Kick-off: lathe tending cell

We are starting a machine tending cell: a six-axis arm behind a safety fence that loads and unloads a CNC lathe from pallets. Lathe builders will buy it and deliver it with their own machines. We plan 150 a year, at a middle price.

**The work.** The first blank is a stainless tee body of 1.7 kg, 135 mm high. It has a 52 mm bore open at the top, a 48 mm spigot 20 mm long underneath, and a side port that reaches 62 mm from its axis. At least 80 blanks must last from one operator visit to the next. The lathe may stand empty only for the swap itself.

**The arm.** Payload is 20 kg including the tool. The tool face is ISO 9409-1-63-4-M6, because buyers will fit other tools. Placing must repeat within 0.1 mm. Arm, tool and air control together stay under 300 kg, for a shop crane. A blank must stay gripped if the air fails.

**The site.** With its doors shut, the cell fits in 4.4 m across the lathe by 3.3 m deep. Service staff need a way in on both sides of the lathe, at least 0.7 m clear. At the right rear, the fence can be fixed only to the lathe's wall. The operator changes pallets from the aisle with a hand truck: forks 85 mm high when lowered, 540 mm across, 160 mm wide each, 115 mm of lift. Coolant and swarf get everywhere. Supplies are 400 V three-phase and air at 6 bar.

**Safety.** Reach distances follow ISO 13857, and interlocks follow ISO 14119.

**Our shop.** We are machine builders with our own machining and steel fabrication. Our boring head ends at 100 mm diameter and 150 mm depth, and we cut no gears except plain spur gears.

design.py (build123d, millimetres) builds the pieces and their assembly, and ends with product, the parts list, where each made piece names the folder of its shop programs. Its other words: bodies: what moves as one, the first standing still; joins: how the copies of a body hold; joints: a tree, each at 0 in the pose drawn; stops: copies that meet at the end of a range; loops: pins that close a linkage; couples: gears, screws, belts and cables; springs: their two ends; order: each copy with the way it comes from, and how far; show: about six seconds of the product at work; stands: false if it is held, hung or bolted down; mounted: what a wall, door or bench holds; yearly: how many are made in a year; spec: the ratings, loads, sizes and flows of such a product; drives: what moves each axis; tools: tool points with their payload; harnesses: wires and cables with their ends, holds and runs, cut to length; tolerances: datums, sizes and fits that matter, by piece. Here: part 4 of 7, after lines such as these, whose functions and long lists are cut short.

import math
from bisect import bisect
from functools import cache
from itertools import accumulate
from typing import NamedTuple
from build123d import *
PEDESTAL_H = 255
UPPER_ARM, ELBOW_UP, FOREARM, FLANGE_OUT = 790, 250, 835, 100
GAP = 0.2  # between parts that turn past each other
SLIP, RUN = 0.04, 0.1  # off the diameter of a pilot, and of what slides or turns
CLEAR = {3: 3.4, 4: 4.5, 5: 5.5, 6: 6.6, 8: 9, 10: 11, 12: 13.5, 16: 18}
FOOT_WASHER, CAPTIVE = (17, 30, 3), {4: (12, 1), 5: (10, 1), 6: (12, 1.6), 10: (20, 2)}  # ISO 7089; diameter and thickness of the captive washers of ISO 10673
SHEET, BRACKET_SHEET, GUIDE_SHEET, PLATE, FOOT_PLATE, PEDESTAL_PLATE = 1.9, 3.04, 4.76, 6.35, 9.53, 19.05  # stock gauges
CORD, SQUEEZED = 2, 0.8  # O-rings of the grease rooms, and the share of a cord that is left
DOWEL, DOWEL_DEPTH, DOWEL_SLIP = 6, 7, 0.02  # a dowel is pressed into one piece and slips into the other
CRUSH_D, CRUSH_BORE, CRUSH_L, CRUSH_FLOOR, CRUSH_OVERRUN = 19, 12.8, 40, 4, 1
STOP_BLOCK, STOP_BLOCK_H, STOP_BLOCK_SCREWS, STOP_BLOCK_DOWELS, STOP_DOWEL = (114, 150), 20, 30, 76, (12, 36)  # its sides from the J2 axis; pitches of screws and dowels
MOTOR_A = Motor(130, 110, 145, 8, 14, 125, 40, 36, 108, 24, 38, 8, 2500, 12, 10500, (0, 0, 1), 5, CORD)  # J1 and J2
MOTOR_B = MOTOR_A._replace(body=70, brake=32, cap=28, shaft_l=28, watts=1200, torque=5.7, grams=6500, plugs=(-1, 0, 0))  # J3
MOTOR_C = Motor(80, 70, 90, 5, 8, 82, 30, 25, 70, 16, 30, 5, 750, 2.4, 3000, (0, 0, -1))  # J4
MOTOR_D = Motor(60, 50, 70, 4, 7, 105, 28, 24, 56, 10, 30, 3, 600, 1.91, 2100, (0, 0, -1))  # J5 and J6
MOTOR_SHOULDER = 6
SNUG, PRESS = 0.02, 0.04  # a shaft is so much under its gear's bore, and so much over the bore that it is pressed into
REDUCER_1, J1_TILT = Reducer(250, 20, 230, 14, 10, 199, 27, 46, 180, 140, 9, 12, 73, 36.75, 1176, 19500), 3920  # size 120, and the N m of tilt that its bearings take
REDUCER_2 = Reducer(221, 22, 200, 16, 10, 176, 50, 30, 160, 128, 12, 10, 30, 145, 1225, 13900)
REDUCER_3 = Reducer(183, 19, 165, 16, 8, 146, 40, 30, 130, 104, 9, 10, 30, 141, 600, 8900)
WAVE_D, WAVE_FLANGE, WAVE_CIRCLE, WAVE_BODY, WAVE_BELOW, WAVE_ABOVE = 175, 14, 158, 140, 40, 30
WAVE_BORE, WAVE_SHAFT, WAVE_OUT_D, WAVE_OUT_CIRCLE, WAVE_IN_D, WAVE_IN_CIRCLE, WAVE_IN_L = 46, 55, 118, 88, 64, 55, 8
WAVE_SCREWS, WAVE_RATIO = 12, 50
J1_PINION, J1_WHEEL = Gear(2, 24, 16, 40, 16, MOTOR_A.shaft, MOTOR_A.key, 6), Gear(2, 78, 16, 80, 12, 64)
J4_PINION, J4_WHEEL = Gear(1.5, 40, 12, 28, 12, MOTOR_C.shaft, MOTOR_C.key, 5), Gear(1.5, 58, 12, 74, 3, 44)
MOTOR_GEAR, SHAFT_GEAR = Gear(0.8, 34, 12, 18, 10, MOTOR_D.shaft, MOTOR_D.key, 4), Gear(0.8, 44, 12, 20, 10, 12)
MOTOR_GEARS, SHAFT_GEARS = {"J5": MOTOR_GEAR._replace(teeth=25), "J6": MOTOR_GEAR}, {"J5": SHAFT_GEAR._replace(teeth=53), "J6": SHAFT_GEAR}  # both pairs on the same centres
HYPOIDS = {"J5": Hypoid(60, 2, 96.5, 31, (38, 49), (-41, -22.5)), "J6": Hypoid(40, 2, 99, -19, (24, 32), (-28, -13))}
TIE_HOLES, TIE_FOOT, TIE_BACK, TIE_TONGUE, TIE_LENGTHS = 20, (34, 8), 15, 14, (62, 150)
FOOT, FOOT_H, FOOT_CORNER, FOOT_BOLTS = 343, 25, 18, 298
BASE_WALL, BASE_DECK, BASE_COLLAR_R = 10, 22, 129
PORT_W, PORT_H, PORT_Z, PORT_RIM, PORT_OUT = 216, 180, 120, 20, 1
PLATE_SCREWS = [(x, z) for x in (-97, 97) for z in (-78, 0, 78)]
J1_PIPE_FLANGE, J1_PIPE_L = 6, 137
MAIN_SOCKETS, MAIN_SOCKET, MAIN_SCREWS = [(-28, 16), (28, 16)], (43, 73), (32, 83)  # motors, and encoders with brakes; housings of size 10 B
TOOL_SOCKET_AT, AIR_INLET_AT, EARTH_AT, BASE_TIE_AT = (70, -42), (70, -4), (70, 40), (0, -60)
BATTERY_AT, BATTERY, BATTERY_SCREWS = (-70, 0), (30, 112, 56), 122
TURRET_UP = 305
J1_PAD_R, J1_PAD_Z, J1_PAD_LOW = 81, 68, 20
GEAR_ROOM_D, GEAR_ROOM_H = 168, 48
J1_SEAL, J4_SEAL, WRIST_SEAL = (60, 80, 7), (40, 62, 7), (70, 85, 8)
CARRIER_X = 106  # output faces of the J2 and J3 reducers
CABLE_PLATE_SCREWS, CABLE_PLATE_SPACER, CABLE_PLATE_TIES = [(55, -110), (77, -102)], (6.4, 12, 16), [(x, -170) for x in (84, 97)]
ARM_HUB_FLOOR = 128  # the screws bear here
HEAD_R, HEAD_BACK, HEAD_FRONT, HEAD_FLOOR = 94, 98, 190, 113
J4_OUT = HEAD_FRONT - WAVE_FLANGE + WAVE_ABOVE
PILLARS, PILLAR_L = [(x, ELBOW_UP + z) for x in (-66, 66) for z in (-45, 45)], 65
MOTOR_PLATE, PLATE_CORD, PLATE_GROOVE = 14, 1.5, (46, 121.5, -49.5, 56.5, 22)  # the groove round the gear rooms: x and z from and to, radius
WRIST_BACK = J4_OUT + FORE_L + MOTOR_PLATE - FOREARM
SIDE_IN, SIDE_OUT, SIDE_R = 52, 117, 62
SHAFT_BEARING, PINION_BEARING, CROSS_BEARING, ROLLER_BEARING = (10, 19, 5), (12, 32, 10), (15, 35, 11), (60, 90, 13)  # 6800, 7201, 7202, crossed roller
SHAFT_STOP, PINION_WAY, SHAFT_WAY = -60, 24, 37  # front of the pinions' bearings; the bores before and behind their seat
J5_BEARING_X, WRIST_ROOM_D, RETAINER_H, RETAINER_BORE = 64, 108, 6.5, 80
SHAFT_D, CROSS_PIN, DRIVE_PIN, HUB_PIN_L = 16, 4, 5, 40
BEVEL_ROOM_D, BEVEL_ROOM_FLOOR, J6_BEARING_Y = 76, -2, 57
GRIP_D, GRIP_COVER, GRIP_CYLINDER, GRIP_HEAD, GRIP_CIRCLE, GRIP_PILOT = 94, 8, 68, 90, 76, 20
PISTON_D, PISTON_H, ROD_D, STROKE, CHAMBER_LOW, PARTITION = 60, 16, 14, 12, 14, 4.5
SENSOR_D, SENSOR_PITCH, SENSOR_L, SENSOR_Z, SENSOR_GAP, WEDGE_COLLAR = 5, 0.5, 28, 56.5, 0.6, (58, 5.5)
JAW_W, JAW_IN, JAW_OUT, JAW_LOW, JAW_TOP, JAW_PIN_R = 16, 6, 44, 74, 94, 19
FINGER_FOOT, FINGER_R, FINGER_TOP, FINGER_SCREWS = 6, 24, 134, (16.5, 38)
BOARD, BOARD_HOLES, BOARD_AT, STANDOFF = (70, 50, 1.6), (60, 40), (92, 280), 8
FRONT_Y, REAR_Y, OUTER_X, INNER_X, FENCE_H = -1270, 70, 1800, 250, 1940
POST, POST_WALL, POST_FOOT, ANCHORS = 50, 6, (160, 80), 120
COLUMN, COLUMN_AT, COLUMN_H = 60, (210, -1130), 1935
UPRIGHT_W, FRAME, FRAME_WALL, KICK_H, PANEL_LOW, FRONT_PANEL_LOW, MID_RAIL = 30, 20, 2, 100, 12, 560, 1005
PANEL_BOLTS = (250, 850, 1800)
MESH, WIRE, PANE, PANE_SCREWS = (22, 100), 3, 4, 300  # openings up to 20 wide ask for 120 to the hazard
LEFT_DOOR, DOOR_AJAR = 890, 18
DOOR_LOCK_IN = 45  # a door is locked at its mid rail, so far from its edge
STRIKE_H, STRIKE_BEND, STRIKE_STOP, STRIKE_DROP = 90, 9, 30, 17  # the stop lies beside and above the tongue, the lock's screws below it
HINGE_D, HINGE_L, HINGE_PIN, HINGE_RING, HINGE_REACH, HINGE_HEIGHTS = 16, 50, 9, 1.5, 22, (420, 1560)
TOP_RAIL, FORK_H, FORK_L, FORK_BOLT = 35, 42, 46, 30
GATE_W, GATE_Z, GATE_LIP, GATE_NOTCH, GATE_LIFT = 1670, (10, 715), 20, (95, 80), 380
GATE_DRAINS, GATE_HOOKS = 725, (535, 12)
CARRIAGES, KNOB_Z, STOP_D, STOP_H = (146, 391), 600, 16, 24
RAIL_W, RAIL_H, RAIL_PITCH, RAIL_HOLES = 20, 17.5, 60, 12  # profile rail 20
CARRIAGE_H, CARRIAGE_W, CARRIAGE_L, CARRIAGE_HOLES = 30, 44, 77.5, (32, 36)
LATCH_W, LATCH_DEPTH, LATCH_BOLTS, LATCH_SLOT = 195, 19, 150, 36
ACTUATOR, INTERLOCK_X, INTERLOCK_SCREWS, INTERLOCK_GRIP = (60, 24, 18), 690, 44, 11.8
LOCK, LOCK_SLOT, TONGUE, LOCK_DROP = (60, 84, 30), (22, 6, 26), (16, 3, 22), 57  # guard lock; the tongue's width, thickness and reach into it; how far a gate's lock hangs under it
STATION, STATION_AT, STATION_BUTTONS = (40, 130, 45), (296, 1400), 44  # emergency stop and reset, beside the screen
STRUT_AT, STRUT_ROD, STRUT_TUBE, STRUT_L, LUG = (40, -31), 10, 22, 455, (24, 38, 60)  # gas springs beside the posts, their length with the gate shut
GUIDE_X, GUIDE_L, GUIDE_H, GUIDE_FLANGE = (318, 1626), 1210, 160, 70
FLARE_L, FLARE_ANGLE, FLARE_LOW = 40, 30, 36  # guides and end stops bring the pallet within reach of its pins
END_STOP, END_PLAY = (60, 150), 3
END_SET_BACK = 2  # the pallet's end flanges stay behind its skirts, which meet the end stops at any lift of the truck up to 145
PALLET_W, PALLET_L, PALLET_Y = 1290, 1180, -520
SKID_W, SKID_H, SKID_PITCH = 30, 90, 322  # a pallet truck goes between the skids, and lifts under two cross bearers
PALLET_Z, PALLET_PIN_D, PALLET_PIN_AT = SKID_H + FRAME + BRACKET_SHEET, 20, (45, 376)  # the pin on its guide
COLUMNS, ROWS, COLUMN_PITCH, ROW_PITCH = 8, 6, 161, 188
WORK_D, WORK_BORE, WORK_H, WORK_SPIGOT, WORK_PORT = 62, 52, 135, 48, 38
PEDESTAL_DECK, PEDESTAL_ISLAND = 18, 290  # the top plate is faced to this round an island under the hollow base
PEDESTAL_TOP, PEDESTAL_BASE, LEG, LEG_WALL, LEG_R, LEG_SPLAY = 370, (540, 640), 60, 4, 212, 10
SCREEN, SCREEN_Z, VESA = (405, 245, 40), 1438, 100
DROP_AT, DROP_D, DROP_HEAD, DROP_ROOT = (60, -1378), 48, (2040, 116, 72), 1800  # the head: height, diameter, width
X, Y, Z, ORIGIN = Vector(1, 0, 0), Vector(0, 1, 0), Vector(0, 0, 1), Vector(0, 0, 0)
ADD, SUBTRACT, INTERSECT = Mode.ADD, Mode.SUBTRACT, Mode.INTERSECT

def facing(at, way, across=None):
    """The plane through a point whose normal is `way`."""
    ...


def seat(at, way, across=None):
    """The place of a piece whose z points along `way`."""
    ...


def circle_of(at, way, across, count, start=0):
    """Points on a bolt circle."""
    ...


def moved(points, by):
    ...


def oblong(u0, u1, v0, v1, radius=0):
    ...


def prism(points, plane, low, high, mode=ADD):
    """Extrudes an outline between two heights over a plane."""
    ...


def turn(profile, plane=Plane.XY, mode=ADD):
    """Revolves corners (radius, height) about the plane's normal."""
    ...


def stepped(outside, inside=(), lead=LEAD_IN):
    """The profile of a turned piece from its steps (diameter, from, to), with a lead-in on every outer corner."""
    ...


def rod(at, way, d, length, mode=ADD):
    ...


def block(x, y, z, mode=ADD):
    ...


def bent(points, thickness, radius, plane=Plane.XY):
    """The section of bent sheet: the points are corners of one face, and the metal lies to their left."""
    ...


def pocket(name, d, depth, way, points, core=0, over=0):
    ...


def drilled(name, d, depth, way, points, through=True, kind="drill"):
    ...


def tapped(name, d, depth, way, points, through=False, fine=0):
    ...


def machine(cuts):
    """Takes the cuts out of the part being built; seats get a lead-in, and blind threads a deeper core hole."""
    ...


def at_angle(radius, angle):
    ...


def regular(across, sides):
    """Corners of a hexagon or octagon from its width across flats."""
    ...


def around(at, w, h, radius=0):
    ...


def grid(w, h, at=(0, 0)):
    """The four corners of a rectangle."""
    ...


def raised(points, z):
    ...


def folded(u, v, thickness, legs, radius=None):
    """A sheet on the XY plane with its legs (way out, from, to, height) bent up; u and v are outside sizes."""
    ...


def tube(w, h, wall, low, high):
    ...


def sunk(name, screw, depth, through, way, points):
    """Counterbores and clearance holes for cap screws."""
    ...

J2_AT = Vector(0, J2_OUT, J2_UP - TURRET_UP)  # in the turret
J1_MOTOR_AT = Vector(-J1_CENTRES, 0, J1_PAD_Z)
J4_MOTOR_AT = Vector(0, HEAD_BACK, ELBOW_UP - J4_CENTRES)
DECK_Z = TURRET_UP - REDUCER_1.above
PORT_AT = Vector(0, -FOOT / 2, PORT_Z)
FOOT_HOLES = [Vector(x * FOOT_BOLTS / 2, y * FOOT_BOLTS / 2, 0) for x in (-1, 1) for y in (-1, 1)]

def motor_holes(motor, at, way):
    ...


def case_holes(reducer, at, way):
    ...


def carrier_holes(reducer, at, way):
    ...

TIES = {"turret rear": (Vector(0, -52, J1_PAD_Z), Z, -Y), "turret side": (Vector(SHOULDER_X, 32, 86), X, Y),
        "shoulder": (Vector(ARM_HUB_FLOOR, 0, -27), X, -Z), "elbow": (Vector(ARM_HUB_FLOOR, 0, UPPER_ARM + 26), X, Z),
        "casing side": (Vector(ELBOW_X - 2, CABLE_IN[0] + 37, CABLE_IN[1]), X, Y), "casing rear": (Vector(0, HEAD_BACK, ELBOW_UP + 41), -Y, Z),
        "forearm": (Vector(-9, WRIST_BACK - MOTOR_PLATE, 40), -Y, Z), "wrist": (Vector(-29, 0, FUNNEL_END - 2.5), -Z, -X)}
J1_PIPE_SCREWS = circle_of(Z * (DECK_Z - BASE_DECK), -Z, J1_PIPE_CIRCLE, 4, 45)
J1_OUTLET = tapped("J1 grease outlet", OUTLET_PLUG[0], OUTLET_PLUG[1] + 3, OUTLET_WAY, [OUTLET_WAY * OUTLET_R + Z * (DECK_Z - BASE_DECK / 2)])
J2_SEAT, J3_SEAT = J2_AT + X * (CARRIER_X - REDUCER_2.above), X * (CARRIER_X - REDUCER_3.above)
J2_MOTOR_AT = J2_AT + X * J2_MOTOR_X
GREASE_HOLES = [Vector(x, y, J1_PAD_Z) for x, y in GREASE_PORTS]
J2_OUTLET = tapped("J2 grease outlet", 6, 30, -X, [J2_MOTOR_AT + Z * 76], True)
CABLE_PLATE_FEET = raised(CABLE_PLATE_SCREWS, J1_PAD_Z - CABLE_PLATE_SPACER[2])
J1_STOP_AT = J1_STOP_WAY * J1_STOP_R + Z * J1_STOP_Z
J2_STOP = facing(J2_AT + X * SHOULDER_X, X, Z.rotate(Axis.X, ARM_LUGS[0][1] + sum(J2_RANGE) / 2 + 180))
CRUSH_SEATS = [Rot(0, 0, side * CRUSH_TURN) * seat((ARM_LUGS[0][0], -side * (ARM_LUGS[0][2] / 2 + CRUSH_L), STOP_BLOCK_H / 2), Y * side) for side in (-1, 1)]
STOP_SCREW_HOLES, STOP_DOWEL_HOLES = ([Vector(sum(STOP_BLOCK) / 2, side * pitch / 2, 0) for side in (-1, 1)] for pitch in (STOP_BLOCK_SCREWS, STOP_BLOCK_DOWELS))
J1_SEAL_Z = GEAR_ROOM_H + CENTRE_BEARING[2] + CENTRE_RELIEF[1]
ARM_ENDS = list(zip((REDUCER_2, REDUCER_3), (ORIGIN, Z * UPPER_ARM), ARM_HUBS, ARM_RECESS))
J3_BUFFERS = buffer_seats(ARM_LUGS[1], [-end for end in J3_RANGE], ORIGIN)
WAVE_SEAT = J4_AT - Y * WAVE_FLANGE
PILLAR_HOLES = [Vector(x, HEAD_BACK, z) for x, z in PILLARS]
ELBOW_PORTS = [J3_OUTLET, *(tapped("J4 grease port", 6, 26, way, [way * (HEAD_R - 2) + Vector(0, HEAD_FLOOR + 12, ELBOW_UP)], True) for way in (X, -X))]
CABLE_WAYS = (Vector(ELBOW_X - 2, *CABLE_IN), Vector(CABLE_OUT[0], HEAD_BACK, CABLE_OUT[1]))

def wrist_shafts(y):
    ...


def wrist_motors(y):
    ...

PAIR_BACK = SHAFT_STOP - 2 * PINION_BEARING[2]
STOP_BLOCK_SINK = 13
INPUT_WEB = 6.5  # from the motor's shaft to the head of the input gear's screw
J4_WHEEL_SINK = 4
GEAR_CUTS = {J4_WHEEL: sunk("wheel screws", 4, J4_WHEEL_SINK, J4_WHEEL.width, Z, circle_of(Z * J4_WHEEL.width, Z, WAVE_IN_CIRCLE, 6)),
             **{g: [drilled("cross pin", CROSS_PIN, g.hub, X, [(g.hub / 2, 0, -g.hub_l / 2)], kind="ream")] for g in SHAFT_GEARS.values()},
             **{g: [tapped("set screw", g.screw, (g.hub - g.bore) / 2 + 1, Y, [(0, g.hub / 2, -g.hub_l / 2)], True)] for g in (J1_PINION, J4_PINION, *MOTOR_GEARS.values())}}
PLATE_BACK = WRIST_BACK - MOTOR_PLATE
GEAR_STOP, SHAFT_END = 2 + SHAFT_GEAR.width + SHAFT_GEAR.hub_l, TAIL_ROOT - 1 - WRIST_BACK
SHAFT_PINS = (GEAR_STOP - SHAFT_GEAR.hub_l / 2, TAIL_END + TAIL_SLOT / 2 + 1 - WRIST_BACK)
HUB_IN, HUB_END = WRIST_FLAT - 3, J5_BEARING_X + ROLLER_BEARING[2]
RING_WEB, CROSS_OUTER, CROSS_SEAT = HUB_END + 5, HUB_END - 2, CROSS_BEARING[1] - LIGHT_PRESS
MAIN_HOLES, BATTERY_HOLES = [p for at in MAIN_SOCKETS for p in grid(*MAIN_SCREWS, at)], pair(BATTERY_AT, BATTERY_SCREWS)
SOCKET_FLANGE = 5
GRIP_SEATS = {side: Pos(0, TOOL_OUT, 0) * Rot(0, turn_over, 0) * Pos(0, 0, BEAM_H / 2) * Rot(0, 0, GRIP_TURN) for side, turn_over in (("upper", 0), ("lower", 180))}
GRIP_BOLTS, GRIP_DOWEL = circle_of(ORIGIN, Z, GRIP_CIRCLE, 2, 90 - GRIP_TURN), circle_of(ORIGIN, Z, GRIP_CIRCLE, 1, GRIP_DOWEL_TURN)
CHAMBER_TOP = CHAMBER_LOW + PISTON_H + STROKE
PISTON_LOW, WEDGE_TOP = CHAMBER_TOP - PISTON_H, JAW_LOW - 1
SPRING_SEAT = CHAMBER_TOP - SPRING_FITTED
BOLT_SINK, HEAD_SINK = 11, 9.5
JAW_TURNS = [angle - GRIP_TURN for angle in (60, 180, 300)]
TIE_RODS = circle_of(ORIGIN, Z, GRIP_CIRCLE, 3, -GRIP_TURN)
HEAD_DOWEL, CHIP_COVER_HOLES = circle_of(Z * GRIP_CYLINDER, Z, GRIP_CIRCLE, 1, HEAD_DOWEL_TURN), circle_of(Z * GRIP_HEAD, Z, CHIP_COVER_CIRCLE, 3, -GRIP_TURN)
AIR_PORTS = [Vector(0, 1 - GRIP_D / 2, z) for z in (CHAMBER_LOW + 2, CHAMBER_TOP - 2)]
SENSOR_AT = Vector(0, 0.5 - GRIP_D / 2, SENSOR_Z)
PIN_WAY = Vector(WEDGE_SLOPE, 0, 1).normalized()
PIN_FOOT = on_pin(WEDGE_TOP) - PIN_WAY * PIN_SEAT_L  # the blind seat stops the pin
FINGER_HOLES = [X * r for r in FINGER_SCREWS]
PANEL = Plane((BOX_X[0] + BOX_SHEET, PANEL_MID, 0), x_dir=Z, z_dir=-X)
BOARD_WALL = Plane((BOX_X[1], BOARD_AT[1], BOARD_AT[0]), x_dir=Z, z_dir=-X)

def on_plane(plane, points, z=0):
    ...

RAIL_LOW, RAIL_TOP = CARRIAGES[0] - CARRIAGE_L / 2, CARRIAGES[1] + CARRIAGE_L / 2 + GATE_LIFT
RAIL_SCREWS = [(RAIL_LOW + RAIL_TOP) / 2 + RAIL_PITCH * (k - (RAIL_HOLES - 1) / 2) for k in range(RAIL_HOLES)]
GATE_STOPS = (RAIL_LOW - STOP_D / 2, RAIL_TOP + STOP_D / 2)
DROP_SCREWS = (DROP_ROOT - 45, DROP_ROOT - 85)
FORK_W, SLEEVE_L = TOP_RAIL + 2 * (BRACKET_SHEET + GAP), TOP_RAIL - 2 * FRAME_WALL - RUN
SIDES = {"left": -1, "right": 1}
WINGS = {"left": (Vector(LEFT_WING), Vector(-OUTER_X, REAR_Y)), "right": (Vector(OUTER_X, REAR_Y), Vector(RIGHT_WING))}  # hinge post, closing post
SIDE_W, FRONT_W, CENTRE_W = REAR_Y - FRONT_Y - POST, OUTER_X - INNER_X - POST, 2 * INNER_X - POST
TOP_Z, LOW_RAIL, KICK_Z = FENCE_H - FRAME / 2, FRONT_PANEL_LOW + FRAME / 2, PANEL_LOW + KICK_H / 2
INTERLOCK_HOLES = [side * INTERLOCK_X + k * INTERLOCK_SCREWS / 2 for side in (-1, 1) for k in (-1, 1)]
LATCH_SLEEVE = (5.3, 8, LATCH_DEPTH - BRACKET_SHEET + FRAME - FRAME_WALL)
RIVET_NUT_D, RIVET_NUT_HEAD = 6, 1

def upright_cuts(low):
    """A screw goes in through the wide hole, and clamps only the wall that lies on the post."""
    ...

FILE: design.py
def rail_cuts(width):
    """Front rails carry the latch channel, centre rails the pane."""
    across = lambda side, places: [(side * FRAME / 2, 0, z) for z in places]
    latch = across(-1, (-LATCH_BOLTS / 2, LATCH_BOLTS / 2))
    return {FRONT_W: [drilled("latch bolts", CLEAR[5], FRAME, -X, latch), drilled("their sleeves", LATCH_SLEEVE[1] + GAP, FRAME_WALL + 1, -X, latch)],
            CENTRE_W: [drilled("rivet nuts", RIVET_NUT_D, FRAME_WALL + 1, X, across(1, (-PANE_SCREWS / 2, PANE_SCREWS / 2)))]}.get(width, [])


@cache
def make_upright(low):
    with BuildPart() as upright:
        tube(UPRIGHT_W, FRAME, FRAME_WALL, low, FENCE_H)
        machine(upright_cuts(low))
    return upright.part


@cache
def make_frame_rail(width, height=FRAME):
    with BuildPart() as rail:
        tube(FRAME, height, FRAME_WALL, UPRIGHT_W - width / 2, width / 2 - UPRIGHT_W)
        machine(rail_cuts(width))
    return rail.part


@cache
def make_mesh(width, low):
    """Welded wire mesh, cut to the panel: its upright wires lie on the rails, and leave room on the middle one for a door's switch plate.
    Only every sixth cross wire is drawn, since each crossing takes time to build."""
    (across, up), half = MESH, width / 2 - UPRIGHT_W / 2
    count = round((width - 2 * UPRIGHT_W) / across)
    with BuildPart() as mesh:
        add([Solid.make_cylinder(WIRE / 2, TOP_Z + 5 - low, Plane((across * (k - (count - 1) / 2), WIRE / 2, low))) for k in range(count)])
        if width in DOOR_W.values():
            block((width / 2 - DOOR_LOCK_IN - 30, width / 2), (-1, WIRE + 1), (MID_RAIL - FRAME / 2 - 2, MID_RAIL + FRAME / 2 + 2), SUBTRACT)
        add([Solid.make_cylinder(WIRE / 2, 2 * half, facing((-half, 1.3 * WIRE, z), X)) for z in range(round(TOP_Z) - 80, round(low) + 20, -6 * up)])
    return mesh.part


PANE_HOLES = [(side * PANE_SCREWS / 2, z) for side in (-1, 1) for z in (KICK_Z, MID_RAIL, TOP_Z)]
PANE_PLAN = oblong(UPRIGHT_W / 2 - CENTRE_W / 2, CENTRE_W / 2 - UPRIGHT_W / 2, KICK_Z - 20, FENCE_H, 5)
PANE_CUTS = [drilled("pane screws, with room to expand", 6, PANE, Z, raised(PANE_HOLES, PANE))]


def make_pane():
    with BuildPart() as pane:
        prism(PANE_PLAN, Plane.XY, 0, PANE)
        machine(PANE_CUTS)
    return pane.part


@cache
def make_rivet_nut():
    """M4 with a flat head, without the collar that setting folds behind the wall"""
    with BuildPart() as nut:
        turn(stepped([(RIVET_NUT_D, -10, 0), (9, 0, RIVET_NUT_HEAD)], [(4, -10, -5.5), (4.7, -5.5, RIVET_NUT_HEAD)], 0))
    return nut.part


@cache
def make_hinge_half(upper):
    """The upper half turns on a brass ring and lifts off the pin."""
    side, low = (1, HINGE_RING) if upper else (-1, -HINGE_L)
    with BuildPart() as half:
        rod(Z * low, Z, HINGE_D, HINGE_L)
        prism([(0, -5), (side * HINGE_REACH, -5, 4.9 * (not upper)), (side * HINGE_REACH, 5, 4.9 * (not upper)), (0, 5)], Plane.XY, low, low + HINGE_L)
        if upper:
            rod(ORIGIN, Z, HINGE_PIN + RUN, 40, SUBTRACT)
        else:
            turn(stepped([(HINGE_D - 1, -1, HINGE_RING), (HINGE_PIN, HINGE_RING, 36)]))
    return half.part


# ======== Gates: x along the gate, y up, z toward the bay ========
BAY_X, GATE_Y = (OUTER_X + INNER_X) / 2, FRONT_Y - POST / 2 - CARRIAGE_H - SHEET
RAIL_X = (OUTER_X - INNER_X) / 2
GATE_HOLES = [p for side in (-1, 1) for z in CARRIAGES for p in grid(*CARRIAGE_HOLES, (side * RAIL_X, z))]
LATCH_HOLES = [(side * LATCH_BOLTS / 2, z) for side in (-1, 1) for z in (LOW_RAIL, MID_RAIL)]
PLUNGER_D, PLUNGER_THREAD, PLUNGER_TRAVEL = 8, 26, 8
CARRIAGE_THREADS = [tapped("gate screws", 5, 6, Y, [(x, CARRIAGE_H, z) for x, z in grid(*CARRIAGE_HOLES)])]
ACTUATOR_THREADS = [tapped("gate screws", 4, 9, -Z, [X * side * INTERLOCK_SCREWS / 2 for side in (-1, 1)])]
RAIL_SINK, GATE_HOLE = 8.5, 7  # the gate's holes are wide, to take up how the posts stand
SWITCH_PLATE_CUTS = [tapped("switch screws", 4, GUIDE_SHEET, -Z, ACTUATOR_THREADS[0].points, True)]


@cache
def make_gate():
    (low, high), (notch_w, notch_h), half = GATE_Z, GATE_NOTCH, GATE_W / 2
    with BuildPart() as gate:
        folded((-half, half), GATE_Z, SHEET, [(Y, RAIL_W - RAIL_X, RAIL_X - RAIL_W, GATE_LIP), *((way, low + notch_h + 2, high - 6, GATE_LIP) for way in (X, -X))])
        for side in (-1, 1):
            prism(around((side * half, low), 2 * notch_w, 2 * notch_h, 5), Plane.XY, 0, SHEET, SUBTRACT)
        machine([drilled("carriage screws", GATE_HOLE, SHEET, -Z, raised(GATE_HOLES, 0)), drilled("plunger", 16.4, SHEET, -Z, [Y * KNOB_Z]),
                 drilled("actuator screws and drains", CLEAR[4], SHEET, -Z, [*((x, LOW_RAIL, 0) for x in INTERLOCK_HOLES), *((x, low + 90, 0) for x in (-GATE_DRAINS, 0, GATE_DRAINS))]),
                 *(drilled("holes for the painter's hooks", CLEAR[4], SHEET, way, [way * half + Vector(0, *GATE_HOOKS)]) for way in (X, -X))])
    return gate.part


@cache
def make_latch_channel():
    heights = (FRONT_PANEL_LOW, MID_RAIL + FRAME / 2)
    with BuildPart() as channel:
        folded((-LATCH_W / 2, LATCH_W / 2), heights, BRACKET_SHEET, [(way, *heights, LATCH_DEPTH) for way in (X, -X)])
        machine([drilled("latch bolts", CLEAR[5], BRACKET_SHEET, -Z, raised(LATCH_HOLES, 0))])
        with BuildSketch():
            with Locations((0, KNOB_Z), (0, KNOB_Z + GATE_LIFT)):
                SlotOverall(LATCH_SLOT, PLUNGER_D + 2)
        extrude(amount=BRACKET_SHEET, mode=SUBTRACT)
    return channel.part


def rail_section(play=0):
    half = [(RAIL_W / 2 + play, 0), (RAIL_W / 2 + play, 6), (RAIL_W / 2 - 2 + play, 8), (RAIL_W / 2 - 2 + play, 11), (RAIL_W / 2 + play, 13), (RAIL_W / 2 + play, RAIL_H + play)]
    return half + [(-x, y) for x, y in half[::-1]]


@cache
def make_profile_rail():
    holes = [Vector(0, RAIL_H, z) for z in RAIL_SCREWS]
    with BuildPart() as rail:
        prism(rail_section(), Plane.XY, RAIL_LOW, RAIL_TOP)
        machine([pocket("counterbores", 9.5, RAIL_SINK, Y, holes), drilled("rail screws", 6, RAIL_H, Y, holes)])
    return rail.part


@cache
def make_carriage():
    with BuildPart() as carriage:
        prism(oblong(-CARRIAGE_W / 2, CARRIAGE_W / 2, 4.6, CARRIAGE_H, 1), Plane.XY, -CARRIAGE_L / 2, CARRIAGE_L / 2)
        prism(rail_section(RUN / 2), Plane.XY, -CARRIAGE_L, CARRIAGE_L, SUBTRACT)
        machine(CARRIAGE_THREADS)
    return carriage.part


@cache
def make_stop():
    with BuildPart() as stop:
        turn(stepped([(6, -8, 0), (STOP_D, 0, STOP_H)]))
        prism(regular(5, 6), Plane.XY, STOP_H - 5, STOP_H, SUBTRACT)
    return stop.part


@cache
def make_plunger_body():
    with BuildPart() as plunger:
        turn(stepped([(16, -PLUNGER_THREAD, 1)]))
        prism(regular(19, 6), Plane.XY, 0, 8)
        rod(-Z * PLUNGER_THREAD, Z, PLUNGER_D + 0.06, 2 * PLUNGER_THREAD, SUBTRACT)
    return plunger.part


@cache
def make_plunger_pin():
    tip, r = -PLUNGER_THREAD - PLUNGER_TRAVEL, PLUNGER_D / 2
    with BuildPart() as pin:
        turn([(0, tip), (r - 0.6, tip), (r, tip + 0.6), (r, 8), (9.5, 8), (9.5, 20, 6), (15.5, 26, 3), (15.5, 37, 8), (0, 37)])
    return pin.part


def unit_body(size, screws=ACTUATOR_THREADS[0].points):
    """The case of a bought unit that two screws hold on a switch plate."""
    w, h, depth = size
    prism(around((0, 0), w, h, 4), Plane.XY, 0, depth)
    machine(sunk("screws", 4, depth - INTERLOCK_GRIP, depth, Z, moved(screws, Z * depth)))


@cache
def make_guard_lock():
    """Its y points down; a tongue enters from the top or from the back."""
    (_, h, depth), (width, gap, reach) = LOCK, LOCK_SLOT
    with BuildPart() as lock:
        unit_body(LOCK)
        prism(around((0, depth / 2), width, gap), Plane.XZ, h / 2 - reach, h / 2, SUBTRACT)
        prism(around((0, -STRIKE_DROP), width, gap), Plane.XY, 0, reach, SUBTRACT)
    return lock.part


TO_PANEL = FRONT_Y - FRAME / 2 - GATE_Y


@cache
def make_gate_actuator():
    """Its tongue points down into the lock."""
    (w, h, _), (width, thickness, reach), slot = ACTUATOR, TONGUE, TO_PANEL - SHEET - GUIDE_SHEET - LOCK[2] / 2
    with BuildPart() as actuator:
        prism(around((0, 0), w, h, 4), Plane.XY, 0, slot + thickness)
        prism(oblong(-width / 2, width / 2, LOCK[1] / 2 - LOCK_DROP - reach, 0, 4), Plane.XY, slot - thickness / 2, slot + thickness / 2)
        machine(ACTUATOR_THREADS)
    return actuator.part


@cache
def make_door_actuator():
    """Its tongue reaches through the strike into the lock."""
    width, thickness, reach = TONGUE
    with BuildPart() as actuator:
        unit_body(ACTUATOR)
        prism(oblong(-width / 2, width / 2, 1, STOP_H - GUIDE_SHEET + PLATE + reach, 4), Plane.XZ, -thickness / 2, thickness / 2)
    return actuator.part


def make_stop_station():
    """Its x points up."""
    w, h, depth = STATION
    with BuildPart() as station:
        unit_body((h, w, depth))
    return station.part


def make_stop_button():
    with BuildPart() as button:
        turn([(0, 0), (11, 0), (11, 12), (19, 16), (19, 26, 8), (0, 26)])
    return button.part


@cache
def make_switch_plate(drop=0):
    """It is welded on a rail, and its screws lie `drop` under it."""
    half = INTERLOCK_SCREWS / 2 + 6
    with BuildPart() as plate:
        prism(oblong(-half, half, -drop - FRAME / 2, FRAME / 2, 2), Plane.XY, 0, GUIDE_SHEET)
        machine(SWITCH_PLATE_CUTS)
    return plate.part


def door_shut(side):
    """The hinge's axis, with x along the shut door."""
    start, end = WINGS[side]
    nose = start + Y * SIDES[side] * (POST / 2 + 5)
    along = (end - nose).normalized()
    return seat(nose + along * (HINGE_REACH - 5), Z, along)


DOOR_W = {"left": LEFT_DOOR, "right": SIDE_W}
TONGUE_AT = {side: Vector(HINGE_REACH + width - DOOR_LOCK_IN, FRAME / 2, MID_RAIL) for side, width in DOOR_W.items()}
# A strike counts from where the tongue enters it: x along the shut door, y down, z into the cell
STRIKES = {side: door_shut(side) * seat(at + Y * STOP_H, Y) for side, at in TONGUE_AT.items()}
STRIKE_STOP_AT = Vector(STRIKE_STOP, -STRIKE_STOP, 0)
STRIKE_CUTS = [tapped("stop", 6, PLATE, Z, [STRIKE_STOP_AT + Z * PLATE], True), tapped("switch screws", 4, PLATE, Z, moved(ACTUATOR_THREADS[0].points, Vector(0, STRIKE_DROP, PLATE)), True)]


@cache
def make_door_strike(side):
    """One leg carries the lock; the other is bent to the door's slant, and welded on the face of the closing post."""
    face = WINGS[side][1] - Y * SIDES[side] * POST / 2
    toe, heel = (Plane(STRIKES[side]).to_local_coords(face + X * SIDES[side] * k * (POST / 2 - 1.5 * POST_WALL)) for k in (1, -1))
    corner = toe + (heel - toe) * ((PLATE - toe.Z) / (heel.Z - toe.Z))
    with BuildPart() as strike:
        extrude(bent([(toe.X, toe.Z), (corner.X, PLATE), (-LOCK[0] / 2 - 2, PLATE)], PLATE, STRIKE_BEND, Plane.XZ.offset(STRIKE_H / 2)), STRIKE_H, dir=Y)
        prism(around((0, 0), LOCK_SLOT[0] + 2, LOCK_SLOT[1] + 2, 2), Plane.XY, 0, PLATE, SUBTRACT)
        machine(STRIKE_CUTS)
    return strike.part


STRUT_LOW, STRUT_STUDS = 15, (9, 12)


@cache
def make_gas_spring_rod():
    with BuildPart() as strut:
        turn(stepped([(8, -STRUT_STUDS[0], 0), (STRUT_ROD, 0, STRUT_L - 25)]))
    return strut.part


@cache
def make_gas_spring_tube():
    with BuildPart() as strut:
        turn(stepped([(STRUT_TUBE, STRUT_LOW, STRUT_L), (8, STRUT_L, STRUT_L + STRUT_STUDS[1])], lead=1))
        rod(ORIGIN, Z, STRUT_ROD + RUN, STRUT_L - 15, SUBTRACT)
    return strut.part


@cache
def make_spring_lug():
    """It is welded to the gate, and its slot slides over the gas spring's stud."""
    (width, reach, leg), stud_at = LUG, FRONT_Y + STRUT_AT[1] - GATE_Y - SHEET
    with BuildPart() as lug:
        folded((-width / 2, width / 2), (0, reach), GUIDE_SHEET, [(-Y, -width / 2, width / 2, leg)])
        prism(oblong(-CLEAR[8] / 2, CLEAR[8] / 2, stud_at - CLEAR[8] / 2 - 1, 2 * reach, 4), Plane.XY, 0, GUIDE_SHEET, SUBTRACT)
    return lug.part


# ======== Bays ========
NESTS = [(COLUMN_PITCH * (i - (COLUMNS - 1) / 2), ROW_PITCH * (j - (ROWS - 1) / 2)) for i in range(COLUMNS) for j in range(ROWS)]


@cache
def make_pallet_guide():
    half, flare = GUIDE_L / 2, at_angle(FLARE_L, math.radians(90 + FLARE_ANGLE))
    with BuildPart() as guide:
        folded((0, GUIDE_FLANGE), (3 - half, half - 3), GUIDE_SHEET, [(-X, 3 - half, half - 3, FLARE_LOW)])
        wall = bent([(flare.X, half + flare.Y), (0, half), (0, -half), (flare.X, -half - flare.Y)], GUIDE_SHEET, GUIDE_SHEET, Plane.XY.offset(FLARE_LOW))
        extrude(wall, GUIDE_H - FLARE_LOW, dir=Z)
        fillet([edge for edge in guide.edges().group_by(Axis.Z)[-1] if abs(edge.center().Y) > half + flare.Y], 25)
        machine([drilled("anchors", CLEAR[10], GUIDE_SHEET, -Z, [(GUIDE_FLANGE - 20, y, 0) for y in (100 - half, 0, half - 100)]),
                 drilled("pin", PALLET_PIN_D / 2 + GAP, GUIDE_SHEET, -Z, [PALLET_PIN_AT])])
    return guide.part


@cache
def make_end_stop():
    """It stands in the corner of a guide."""
    w, h = END_STOP
    with BuildPart() as stop:
        prism(around((0, h / 2), w, h, 6), Plane.XY, -PLATE / 2, PLATE / 2)
    return stop.part


PIN_TIP = PALLET_Z + 20
PALLET_PIN = [(0, 0.5), (PALLET_PIN_D / 4, 0.5), (PALLET_PIN_D / 4, GUIDE_SHEET), (PALLET_PIN_D / 2, GUIDE_SHEET), (PALLET_PIN_D / 2, PIN_TIP - 16), (4, PIN_TIP), (0, PIN_TIP)]


@cache
def make_pallet_pin():
    with BuildPart() as pin:
        turn(PALLET_PIN)
    return pin.part


@cache
def make_pallet_skid():
    with BuildPart() as skid:
        tube(SKID_W, SKID_H, FRAME_WALL, -PALLET_L / 2, PALLET_L / 2)
    return skid.part


@cache
def make_pallet_bearer():
    half = PALLET_W / 2 - 3 * BRACKET_SHEET
    with BuildPart() as bearer:
        tube(FRAME, FRAME, FRAME_WALL, -half, half)
    return bearer.part


@cache
def make_pallet():
    """Built with its deck down."""
    x, y, height = PALLET_W / 2, PALLET_L / 2, PALLET_Z - GUIDE_SHEET
    with BuildPart() as pallet:
        legs = [*((way, -y, y, height) for way in (X, -X)), *((way, 12 - x, x - 12, PALLET_Z - SKID_H) for way in (Y, -Y))]
        folded((-x, x), (END_SET_BACK - y, y - END_SET_BACK), BRACKET_SHEET, legs)
        pin = Vector((GUIDE_X[1] - GUIDE_X[0]) / 2 - PALLET_PIN_AT[0], PALLET_PIN_AT[1])
        machine([drilled("nests", WORK_SPIGOT + 1, BRACKET_SHEET, -Z, raised(NESTS, 0)), drilled("pins", PALLET_PIN_D + 1, BRACKET_SHEET, -Z, [pin, -pin])])
    return pallet.part


@cache
def make_workpiece():
    """A turned tee body with its side port toward -y."""
    neck, port = WORK_H - 45, Z * WORK_PORT
    with BuildPart() as tee:
        turn(stepped([(WORK_SPIGOT, -20, 0), (WORK_D, 0, 5), (WORK_D + 12, 5, neck - 15), (WORK_D - 4, neck - 15, neck + 15), (WORK_D, neck + 15, WORK_H)], lead=2))
        rod(port, -Y, WORK_D, WORK_D)
        turn(stepped([(WORK_SPIGOT - 8, -20, 10), (WORK_BORE, 10, WORK_H)], lead=0), mode=SUBTRACT)
        rod(port, -Y, WORK_BORE - 2, WORK_D, SUBTRACT)
    return tee.part


# ======== Screen ========
SCREEN_BACK = Vector(DROP_AT[0], DROP_AT[1] - DROP_D / 2 - 14, SCREEN_Z)
ROOT_AT, HEAD_AT = Vector(COLUMN_AT[0], COLUMN_AT[1] - COLUMN / 2, DROP_ROOT), Vector(*DROP_AT, DROP_HEAD[0])
KNEES = (ROOT_AT - Y * 42, ROOT_AT - Y * 42 + Z * (FENCE_H + 45 - DROP_ROOT))
VESA_PLATE = 4
SCREEN_THREADS = [tapped("VESA 100", 4, 9, -Z, raised(grid(VESA, VESA), 0))]


def make_drop_arm():
    """A hollow support arm: flange on the column, rising tube, head, drop tube, bell and VESA plate."""
    (_, head_d, head_w), rise, bell = DROP_HEAD, HEAD_AT - KNEES[1], Vector(*DROP_AT, SCREEN_Z + 100)
    side = rise.cross(Z).normalized()
    with BuildPart() as arm:
        prism(oblong(-27, 27, -110, 30, 8), facing(ROOT_AT, -Y), 0, 8)
        turn(stepped([(head_d, -head_w / 2, head_w / 2)], lead=14), facing(HEAD_AT, side, Z))
        turn([(0, -165), (DROP_D / 2, -165, 10), (DROP_D / 2, 0), (38, 0), (38, 35), (DROP_D / 2, 65), (0, 65)], Plane(bell))
        block((bell.X - 20, bell.X + 20), (SCREEN_BACK.Y, bell.Y), (SCREEN_Z - 30, SCREEN_Z + 30))
        prism(around((0, 0), VESA + 20, VESA + 20, 8), facing(SCREEN_BACK, Y), 0, VESA_PLATE)
        for d, ball, mode in ((DROP_D, 64, ADD), (DROP_D - 14, 54, SUBTRACT)):
            for start, end in zip((ROOT_AT, *KNEES, HEAD_AT), (*KNEES, HEAD_AT, bell - Z * 100)):
                rod(start, end - start, d - 2 * (start == ROOT_AT), (end - start).length, mode)
            add([Pos(at) * Solid.make_sphere(ball / 2) for at in (*KNEES, HEAD_AT)], mode=mode)
        prism(around((0, 0), 26, 52, 8), facing(SCREEN_BACK, Y), 0, DROP_D / 2 + 14, SUBTRACT)  # cable way
        machine([drilled("flange screws", CLEAR[6], 8, Y, [Vector(ROOT_AT.X, ROOT_AT.Y, z) for z in DROP_SCREWS]),
                 drilled("VESA 100", CLEAR[4], VESA_PLATE, -Y, on_plane(facing(SCREEN_BACK, Y), grid(VESA, VESA)))])
    return arm.part


def make_screen_case():
    w, h, depth = SCREEN
    with BuildPart() as case:
        prism(around((0, 0), w, h, 14), Plane.XY, 0, depth)
        chamfer(case.edges().group_by(Axis.Z)[0], 10)
        prism(around((0, 0), w - 44, h - 44), Plane.XY, depth - 2, depth, SUBTRACT)
        machine(SCREEN_THREADS)
    return case.part


def make_screen_glass():
    w, h, depth = SCREEN
    with BuildPart() as glass:
        prism(around((0, 0), w - 47, h - 47), Plane.XY, depth - 2, depth - 0.5)
    return glass.part


# ======== Where every copy stands ========
BASE, TURRET = Pos(0, 0, PEDESTAL_H), Pos(0, 0, PEDESTAL_H + TURRET_UP)
ARM, STOP_BLOCK_AT = TURRET * Pos(J2_AT), TURRET * J2_STOP.location
ELBOW = ARM * Pos(0, 0, UPPER_ARM)
FORE, WRIST = ELBOW * Pos(0, J4_OUT, ELBOW_UP), ELBOW * Pos(0, FOREARM, ELBOW_UP)
J5_AXIS, J6_AXIS = WRIST * seat(ORIGIN, X), WRIST * seat(ORIGIN, Y)
BEAM, TOOL = WRIST * Pos(0, FLANGE_OUT, 0), J6_AXIS * Pos(0, 0, FLANGE_OUT)
GRIPPERS = {side: BEAM * place for side, place in GRIP_SEATS.items()}
PORT = BASE * seat(PORT_AT - Y * PORT_OUT, -Y)
PORT_FACE = PORT * Pos(0, 0, PLATE)
BOX = ELBOW * seat(Y * (HEAD_BACK - PILLAR_L), -Y)
BOX_PANEL, BOX_BOARD = BOX * PANEL.location, BOX * BOARD_WALL.location * Pos(0, 0, STANDOFF)
WAVE = ELBOW * seat(WAVE_SEAT, Y)
MONITOR = seat(SCREEN_BACK, -Y)


def spot(frame, point=ORIGIN):
    return (frame * Pos(Vector(point))).position


def heading(frame, way=Z):
    return spot(frame, way) - spot(frame)


def standing(frame, points, way, lift=0):
    """Places with z along `way`, `lift` above the points."""
    return [frame * seat(Vector(p) + way * lift, way) for p in points]


def ring_at(frame, z=0, way=1, cord=CORD):
    """The place of a face O-ring in a recess that opens at z and lies on the side `way` of it."""
    return [frame * Pos(0, 0, z + way * SQUEEZED * cord / 2)]


def plugged(frame, *ports):
    return [place for port in ports for place in standing(frame, port.points, port.way, -0.5)]


def meshed(at, way, toward, gear):
    """The place of a gear that turns a gap toward its mate."""
    return seat(at, way, toward) * Rot(0, 0, 180 / gear.teeth)


def wrist_rotor(axis, motor, shaft):
    """The place of a rotor whose gear is in mesh when the x of its shaft points at the hypoid wheel."""
    past_mesh = (motor - shaft).get_signed_angle(-X, Y) - 180 / SHAFT_GEARS[axis].teeth
    return WRIST * seat(motor, Y, shaft - motor) * Rot(0, 0, -past_mesh * SHAFT_GEARS[axis].teeth / MOTOR_GEARS[axis].teeth)


WRIST_PAIRS = list(zip(HYPOIDS, wrist_motors(PLATE_BACK), wrist_shafts(PLATE_BACK)))
# Each motor: its size, the place of its flange, and the place of its rotor
MOTORS = {"J1": (MOTOR_A, TURRET * seat(J1_MOTOR_AT, -Z), TURRET * seat(J1_MOTOR_AT, -Z)),
          "J2": (MOTOR_A, TURRET * seat(J2_MOTOR_AT, X, -Y), TURRET * seat(J2_MOTOR_AT, X)),
          "J3": (MOTOR_B, ELBOW * seat(ORIGIN, X, -Z), ELBOW * seat(ORIGIN, X)),
          "J4": (MOTOR_C, ELBOW * seat(J4_MOTOR_AT, Y), ELBOW * seat(J4_MOTOR_AT, Y, Z)),
          **{axis: (MOTOR_D, WRIST * seat(motor, Y, Z), wrist_rotor(axis, motor, shaft)) for axis, motor, shaft in WRIST_PAIRS}}
MOTOR_NAMES = {MOTOR_A: "Main", MOTOR_B: "Elbow", MOTOR_C: "Roll", MOTOR_D: "Wrist"}
MOTOR_RINGS = {m: f"{MOTOR_NAMES[MOTOR_A if m == MOTOR_B else m]} motor O-ring" for m in MOTOR_NAMES}
REDUCERS = {"J1": (REDUCER_1, TURRET * seat(ORIGIN, -Z)), "J2": (REDUCER_2, TURRET * seat(J2_SEAT, X)), "J3": (REDUCER_3, ELBOW * seat(J3_SEAT, X))}
SHAFTS = {axis: WRIST * seat(shaft + Y * MOTOR_PLATE, Y, -X) for axis, _, shaft in WRIST_PAIRS}
CENTRE_GEAR = TURRET * meshed(Z * (GEAR_ROOM_H - 2), -Z, -X, J1_WHEEL)
WAVE_INPUT = ELBOW * meshed(WAVE_SEAT, Y, -Z, J4_WHEEL)
J4_WHEEL_AT = ELBOW * meshed(WAVE_SEAT - Y * (WAVE_BELOW + WAVE_IN_L), -Y, -Z, J4_WHEEL) * Rot(0, 0, -360 / J4_WHEEL.teeth)
BRACKETS = {name: frame * seat(TIES[name][0], TIES[name][1], TIES[name][2].cross(TIES[name][1]))
            for frame, names in ((TURRET, ("turret rear", "turret side")), (ARM, ("shoulder", "elbow")), (ELBOW, ("casing side", "casing rear")), (WRIST, ("forearm",)), (J6_AXIS, ("wrist",)))
            for name in names}
BRACKETS["base"] = PORT * seat(BASE_TIE_AT, -Z)
LONG_BRACKETS = ("base", "turret rear", "casing rear", "forearm")


def motor_case(axis):
    m, flange, _ = MOTORS[axis]
    return {**{f"{MOTOR_NAMES[m]} motor {part}": [flange] for part in ("stator", "brake", "encoder")},
            f"{MOTOR_NAMES[m]} motor screw": standing(flange, motor_holes(m, ORIGIN, Z), -Z, m.flange), MOTOR_RINGS[m]: ring_at(flange, cord=m.cord)}


def motor_rotor(axis, driven, gear=None):
    m, _, rotor = MOTORS[axis]
    if gear:
        on_shaft = {driven: [rotor * Pos(0, 0, MOTOR_SHOULDER + gear.hub_l)], f"{driven} set screw": [rotor * seat((0, (gear.hub - SNUG) / 2, MOTOR_SHOULDER + gear.hub_l / 2), Y)]}
    else:
        on_shaft = {driven: [rotor], "Input gear screw": [rotor * Pos(0, 0, m.shaft_l + INPUT_WEB)]}
    return {f"{MOTOR_NAMES[m]} motor rotor": [rotor], **on_shaft}


def reducer_case(axis):
    r, place = REDUCERS[axis]
    return {f"{axis} reducer case": [place], f"{axis} case screw": standing(place, case_holes(r, ORIGIN, Z), Z, r.flange - r.case_screw - 1), f"{axis} case O-ring": ring_at(place, way=-1)}


def reducer_carrier(axis, grip):
    r, place = REDUCERS[axis]
    return {f"{axis} reducer carrier": [place], f"{axis} carrier screw": standing(place, carrier_holes(r, Z * r.above, Z), Z, grip), f"{axis} carrier O-ring": ring_at(place, r.above)}


def bracket(name):
    return {f"{'Long' if name in LONG_BRACKETS else 'Short'} cable bracket": [BRACKETS[name]],
            "Plate bracket screw" if name == "base" else "Bracket screw": standing(BRACKETS[name], [X * side * TIE_HOLES / 2 for side in (-1, 1)], Z, BRACKET_SHEET)}


def on_shafts(*levels, axes=HYPOIDS):
    """Places along the wrist's shafts, at levels of y."""
    return [SHAFTS[axis] * Pos(0, 0, y - WRIST_BACK) for axis in axes for y in levels]


REAR_BEARING, PINION_PAIR = WRIST_BACK - SHAFT_BEARING[2], (PAIR_BACK, PAIR_BACK + PINION_BEARING[2])  # the pair stands back to back, with its preload ground in

def shaft_parts(axis):
    shaft, at = SHAFTS[axis], lambda *levels: on_shafts(*levels, axes=[axis])
    return {f"{axis} hypoid pinion": at(SHAFT_STOP), "Pinion bearing inner ring": at(*PINION_PAIR), "Pinion nut": at(PAIR_BACK), "Wrist shaft": [shaft], "Shaft bearing inner ring": at(REAR_BEARING),
            f"{axis} shaft gear": [shaft * Pos(0, 0, GEAR_STOP - SHAFT_GEAR.hub_l) * Rot(180, 0, 0)],
            "Gear pin": [shaft * seat((-SHAFT_GEAR.hub / 2, 0, SHAFT_PINS[0]), X)], "Shank pin": [shaft * seat((-SHAFT_D / 2, 0, SHAFT_PINS[1]), X)]}


def gripper_parts(side):
    grip = GRIPPERS[side]
    jaws = [grip * Rot(0, 0, a) for a in JAW_TURNS]
    return {f"{side} gripper": {
        "Gripper cover": [grip], "Gripper bolt": standing(grip, GRIP_BOLTS, Z, GRIP_HEAD - BOLT_SINK), "Gripper cylinder": [grip], "Gripper head": [grip],
        "Dowel": standing(grip, GRIP_DOWEL + HEAD_DOWEL, Z, -DOWEL_DEPTH), "Grip spring": [grip * Pos(0, 0, SPRING_SEAT)],
        "Chip cover": [grip * Pos(0, 0, GRIP_HEAD)], "Chip cover screw": standing(grip, CHIP_COVER_HOLES, Z, SHEET),
        "Grip sensor": standing(grip, [Z * SENSOR_Z], -Y, WEDGE_COLLAR[0] / 2 + SENSOR_GAP), "Sensor nut": standing(grip, [SENSOR_AT], -Y),
        "Piston O-ring": [grip * Pos(0, 0, (GRIP_COVER + CHAMBER_LOW) / 2)], "Rod O-ring": [grip * Pos(0, 0, CHAMBER_TOP + PARTITION / 2)],
        "Tie screw": standing(grip, TIE_RODS, Z, GRIP_HEAD - HEAD_SINK), "Air fitting": standing(grip, AIR_PORTS, -Y)},
        f"{side} piston": {"Piston": [grip], "Piston O-ring": [grip * Pos(0, 0, PISTON_LOW + PISTON_H / 2)], "Wedge": [grip], "Wedge screw": [grip * Pos(0, 0, WEDGE_TOP)],
                           "Wedge pin": [jaw * seat(PIN_FOOT, PIN_WAY, Y) for jaw in jaws]},
        **{f"{side} jaw {k}": {"Jaw": [jaw], "Finger": [jaw], "Finger screw": standing(jaw, FINGER_HOLES, Z, JAW_TOP + FINGER_FOOT)} for k, jaw in enumerate(jaws, 1)}}


def panel_parts(frame, width, kind, screwed=True):
    """A welded frame about its middle, with its mesh or pane and the screws that hold it to its posts."""
    short, edge = kind == "Front", width / 2 - UPRIGHT_W
    across = lambda heights: [frame * seat(Z * z, X) for z in heights]
    parts = {"Short upright" if short else "Upright": [frame * Rot(0, 0, turn_round) * Pos(-edge - UPRIGHT_W / 2, 0, 0) for turn_round in (0, 180)],
             f"{kind} rail": across((TOP_Z, MID_RAIL, LOW_RAIL)[:2 + short]), **({} if short else {f"{kind} kick tube": across([KICK_Z])})}
    if kind == "Centre":
        pane, holes = frame * seat(Y * (FRAME / 2 + RIVET_NUT_HEAD + PANE), -Y), raised(PANE_HOLES, 0)
        parts |= {"Rivet nut": standing(pane, holes, -Z, -PANE - RIVET_NUT_HEAD), "Pane": [pane], "Pane screw": standing(pane, holes, -Z)}
    else:
        parts[f"{kind} mesh"] = [frame * Pos(0, FRAME / 2, 0)]
    if screwed:
        parts["Panel screw"] = [frame * seat((side * (width / 2 - FRAME_WALL), 0, z), X * -side) for side in (-1, 1) for z in PANEL_BOLTS[short:]]
    return parts


def post_parts(piece, at, foot="Post foot"):
    return {foot: [Pos(at)], piece: [Pos(at)]}


def switch_screws(switch):
    return standing(switch, ACTUATOR_THREADS[0].points, Z, INTERLOCK_GRIP)


def wing_parts(side):
    (start, end), width = WINGS[side], DOOR_W[side]
    along, ajar = (end - start).normalized(), door_shut(side) * Rot(0, 0, -DOOR_AJAR)
    caps = [Pos(at + Z * FENCE_H) for at in (start, end)]
    forks = [cap * seat(Z * FOOT_PLATE, Z, along) for cap in caps]
    door = panel_parts(ajar * Pos(HINGE_REACH + width / 2, 0, 0), width, "Door" if side == "left" else "Side", False)
    plate, strike = ajar * seat(TONGUE_AT[side], Y), STRIKES[side]
    actuator, lock = plate * Pos(0, 0, GUIDE_SHEET), strike * Pos(0, STRIKE_DROP, PLATE)
    return {f"{side} wing": {
        "Post cap": caps, "Fork": forks, "Fork screw": [fork * Pos(0, 0, BRACKET_SHEET) for fork in forks], f"{side.title()} top rail": [forks[0] * seat(Z * FORK_BOLT, X)],
        "Rail bolt": [fork * seat((0, FORK_W / 2, FORK_BOLT), Y) for fork in forks], "Rail nut": [fork * seat((0, -FORK_W / 2, FORK_BOLT), -Y) for fork in forks],
        "Rail sleeve": [fork * seat((0, -SLEEVE_L / 2, FORK_BOLT), Y) for fork in forks], "Hinge pin half": [door_shut(side) * Pos(0, 0, z) for z in HINGE_HEIGHTS],
        f"{side.title()} door strike": [strike], "Stop": [strike * seat(STRIKE_STOP_AT, -Z)], "Guard lock": [lock], "Switch screw": switch_screws(lock)},
        f"{side} door": {**door, "Hinge socket half": [ajar * Pos(0, 0, z) for z in HINGE_HEIGHTS],
                         "Switch plate": [plate], "Door actuator": [actuator], "Door actuator screw": switch_screws(actuator)}}


GATES = {side: seat((sign * BAY_X, GATE_Y, 0), Y, -X) for side, sign in SIDES.items()}


def bay_parts(side):
    sign, gate = SIDES[side], GATES[side]
    rails = [seat((sign * BAY_X + k * RAIL_X, FRONT_Y - POST / 2, 0), Z, -X) for k in (-1, 1)]
    latch, plunger = gate * Pos(0, 0, TO_PANEL - LATCH_DEPTH), gate * seat(Y * KNOB_Z, -Z)
    plate, actuator = gate * seat((sign * INTERLOCK_X, LOW_RAIL - LOCK_DROP, TO_PANEL), -Z), gate * Pos(sign * INTERLOCK_X, LOW_RAIL, SHEET)
    lock, pallet = plate * Pos(0, 0, GUIDE_SHEET), Pos(sign * sum(GUIDE_X) / 2, PALLET_Y, PALLET_Z)
    guides = [seat((sign * x, PALLET_Y, 0), Z, X * sign * way) for x, way in zip(GUIDE_X, (1, -1))]
    struts = [Vector(sign * BAY_X + k * (RAIL_X - STRUT_AT[0]), FRONT_Y + STRUT_AT[1], FOOT_PLATE) for k in (-1, 1)]
    return {f"{side} side panel": panel_parts(seat((sign * OUTER_X, (FRONT_Y + REAR_Y) / 2, 0), Z, Y * sign), SIDE_W, "Side"),
            f"{side} front panel": {**panel_parts(Pos(sign * BAY_X, FRONT_Y, 0), FRONT_W, "Front"), "Lock plate": [plate]},
            f"{side} bay": {
                "Gate rail": rails, "Rail screw": [p for rail in rails for p in standing(rail, [Z * z for z in RAIL_SCREWS], Y, RAIL_H - RAIL_SINK)],
                "Stop": [p for rail in rails for p in standing(rail, [Z * z for z in GATE_STOPS], Y)],
                "Latch channel": [latch], "Latch bolt": standing(latch, raised(LATCH_HOLES, 0), -Z), "Latch nut": standing(latch, raised(LATCH_HOLES, LATCH_DEPTH + FRAME), Z),
                "Latch sleeve": standing(latch, raised(LATCH_HOLES, BRACKET_SHEET), Z), "Guard lock": [lock], "Switch screw": switch_screws(lock), "Gas spring rod": [Pos(at) for at in struts],
                "Pallet guide": guides, "Pallet pin": [guide * Pos(PALLET_PIN_AT) for guide in guides],
                "End stop": [seat((spot(guide, X * (GUIDE_SHEET + END_STOP[0] / 2)).X, PALLET_Y + PALLET_L / 2 + END_PLAY + PLATE / 2, GUIDE_SHEET), -Y) for guide in guides],
                "Pallet bearer": [pallet * seat((0, k * ROW_PITCH, -BRACKET_SHEET - FRAME / 2), X) for k in (-1, 1)],
                "Pallet skid": [pallet * seat((k * SKID_PITCH, 0, SKID_H / 2 - PALLET_Z), Y) for k in (-1, 0, 1)],
                "Pallet": [pallet * Rot(180, 0, 0)], "Workpiece": [pallet * Pos(x, y, 0) for x, y in NESTS]},
            f"{side} gate": {
                "Gate": [gate], "Carriage": [rail * Pos(0, 0, z) for rail in rails for z in CARRIAGES], "Gate screw": standing(gate, raised(GATE_HOLES, 0), -Z),
                "Gas spring tube": [Pos(at) for at in struts],
                "Spring lug": [Pos(at.X, GATE_Y + SHEET, at.Z + STRUT_L) for at in struts], "Spring nut": [Pos(at + Z * (STRUT_L + GUIDE_SHEET)) for at in struts],
                "Plunger body": [plunger], "Plunger nut": [gate * Pos(0, KNOB_Z, SHEET)],
                "Gate actuator": [actuator], "Actuator screw": standing(actuator, ACTUATOR_THREADS[0].points, -Z, SHEET)},
            f"{side} plunger": {"Plunger pin": [plunger]}}


CROSS_BEARINGS = [J5_AXIS * Pos(0, 0, z) for z in (HUB_IN, CROSS_OUTER - CROSS_BEARING[2])]
J5_BEARING, J6_BEARING = J5_AXIS * Pos(0, 0, J5_BEARING_X), J6_AXIS * Pos(0, 0, J6_BEARING_Y)
WRIST_COVER, ARM_GRIP = J5_AXIS * Pos(0, 0, SIDE_OUT), ARM_HUB_FLOOR - CARRIER_X
STATION_PLATE = seat((STATION_AT[0], FRONT_Y - FRAME / 2, STATION_AT[1]), -Y, Z)
STATION_BOX = STATION_PLATE * Pos(0, 0, GUIDE_SHEET)
FRONT_POSTS = {f"front post {k}": (x, FRONT_Y) for k, x in enumerate((-OUTER_X, -INNER_X, INNER_X, OUTER_X), 1)}
REAR_POSTS = {"left wing post": WINGS["left"][0], "left rear post": WINGS["left"][1], "right rear post": WINGS["right"][0]}

# Sub-assembly, piece, places
PLACES = {
    "pedestal": {"Pedestal base": [Pos()], "Pedestal top": [Pos(0, 0, PEDESTAL_H - PEDESTAL_DECK)],
                 "Pedestal leg": [Rot(0, 0, a) * Pos(LEG_R, 0, PEDESTAL_H - PEDESTAL_DECK) * Rot(0, -LEG_SPLAY, 0) for a in range(45, 360, 90)]},
    "base": {"Base": [BASE], "Foot washer": standing(BASE, FOOT_HOLES, Z, FOOT_H), "Foot bolt": standing(BASE, FOOT_HOLES, Z, FOOT_H + FOOT_WASHER[2]),
             **reducer_carrier("J1", BASE_DECK), "J1 pipe O-ring": ring_at(BASE, DECK_Z - BASE_DECK), "Outlet plug": plugged(BASE, J1_OUTLET),
             "J1 cable pipe": [BASE * Pos(0, 0, DECK_Z - BASE_DECK)], "Pipe screw": standing(BASE, J1_PIPE_SCREWS, -Z, J1_PIPE_FLANGE)},
    "connector plate": {
        "Connector plate": [PORT], "Plate screw": standing(PORT_FACE, raised(PLATE_SCREWS, 0), Z), **{name: [PORT_FACE * Pos(at)] for name, at in zip(("Power socket", "Signal socket"), MAIN_SOCKETS)},
        "Battery case": [PORT_FACE * Pos(BATTERY_AT)], "Socket screw": standing(PORT_FACE, raised(MAIN_HOLES + BATTERY_HOLES, SOCKET_FLANGE), Z),
        "Tool socket": [PORT_FACE * Pos(TOOL_SOCKET_AT)], "Air inlet": [PORT_FACE * Pos(AIR_INLET_AT)], "Bulkhead nut": standing(PORT, raised([TOOL_SOCKET_AT, AIR_INLET_AT], 0), -Z),
        "Earth screw": [PORT * seat(EARTH_AT, -Z)], **bracket("base")},
    "turret": {"Turret": [TURRET], "J1 seal": [TURRET * seat(Z * (J1_SEAL_Z + J1_SEAL[2]), -Z)], "Centre bearing outer ring": [TURRET * Pos(0, 0, GEAR_ROOM_H)],
               "Grease nipple": standing(TURRET, GREASE_HOLES, Z), "Port plug": plugged(TURRET, J2_OUTLET), **reducer_case("J1"), **reducer_case("J2"),
               "Cable plate": [TURRET * Pos(0, 0, J1_PAD_Z)], "Cable plate spacer": standing(TURRET, CABLE_PLATE_FEET, Z),
               "Cable plate screw": standing(TURRET, raised(CABLE_PLATE_SCREWS, J1_PAD_Z), Z, BRACKET_SHEET),
               "Stop pin": [TURRET * Pos(J1_STOP_AT)], "Stop block": [STOP_BLOCK_AT], "Stop dowel": standing(STOP_BLOCK_AT, STOP_DOWEL_HOLES, Z, -STOP_DOWEL[1] / 2),
               "Stop block screw": standing(STOP_BLOCK_AT, STOP_SCREW_HOLES, Z, STOP_BLOCK_H - STOP_BLOCK_SINK),
               "Crush cup": [STOP_BLOCK_AT * place for place in CRUSH_SEATS], "Cup screw": [STOP_BLOCK_AT * place * Pos(0, 0, CRUSH_FLOOR) for place in CRUSH_SEATS]},
    "centre gear": {"J1 centre gear": [CENTRE_GEAR], "Centre bearing inner ring": [TURRET * Pos(0, 0, GEAR_ROOM_H)]},
    "upper arm": {"Upper arm": [ARM], **reducer_carrier("J2", ARM_GRIP), **reducer_carrier("J3", ARM_GRIP),
                  "Grease plug": standing(ARM, [at for _, at, _, _ in ARM_ENDS], X, ARM_HUB_FLOOR)},
    "elbow": {"Elbow casing": [ELBOW], **reducer_case("J3"), "J4 reducer housing": [WAVE * Rot(0, 0, 15)], "J4 seal": [ELBOW * seat((0, HEAD_BACK, ELBOW_UP), Y)],
              "J4 housing screw": standing(WAVE, circle_of(ORIGIN, Z, WAVE_CIRCLE, WAVE_SCREWS, 15), Z, WAVE_FLANGE), "Box pillar": standing(ELBOW, PILLAR_HOLES, -Y),
              "J4 housing O-ring": ring_at(WAVE, way=-1), "Port plug": plugged(ELBOW, *ELBOW_PORTS), "Buffer pin": standing(ELBOW, J3_BUFFERS, X),
              "Cable bush": [ELBOW * seat(at, way) for at, way in zip(CABLE_WAYS, (X, -Y))]},
    "J4 input": {"J4 reducer input": [WAVE_INPUT], "J4 wheel": [J4_WHEEL_AT], "J4 wheel screw": standing(J4_WHEEL_AT, GEAR_CUTS[J4_WHEEL][0].points, Z, -J4_WHEEL_SINK)},
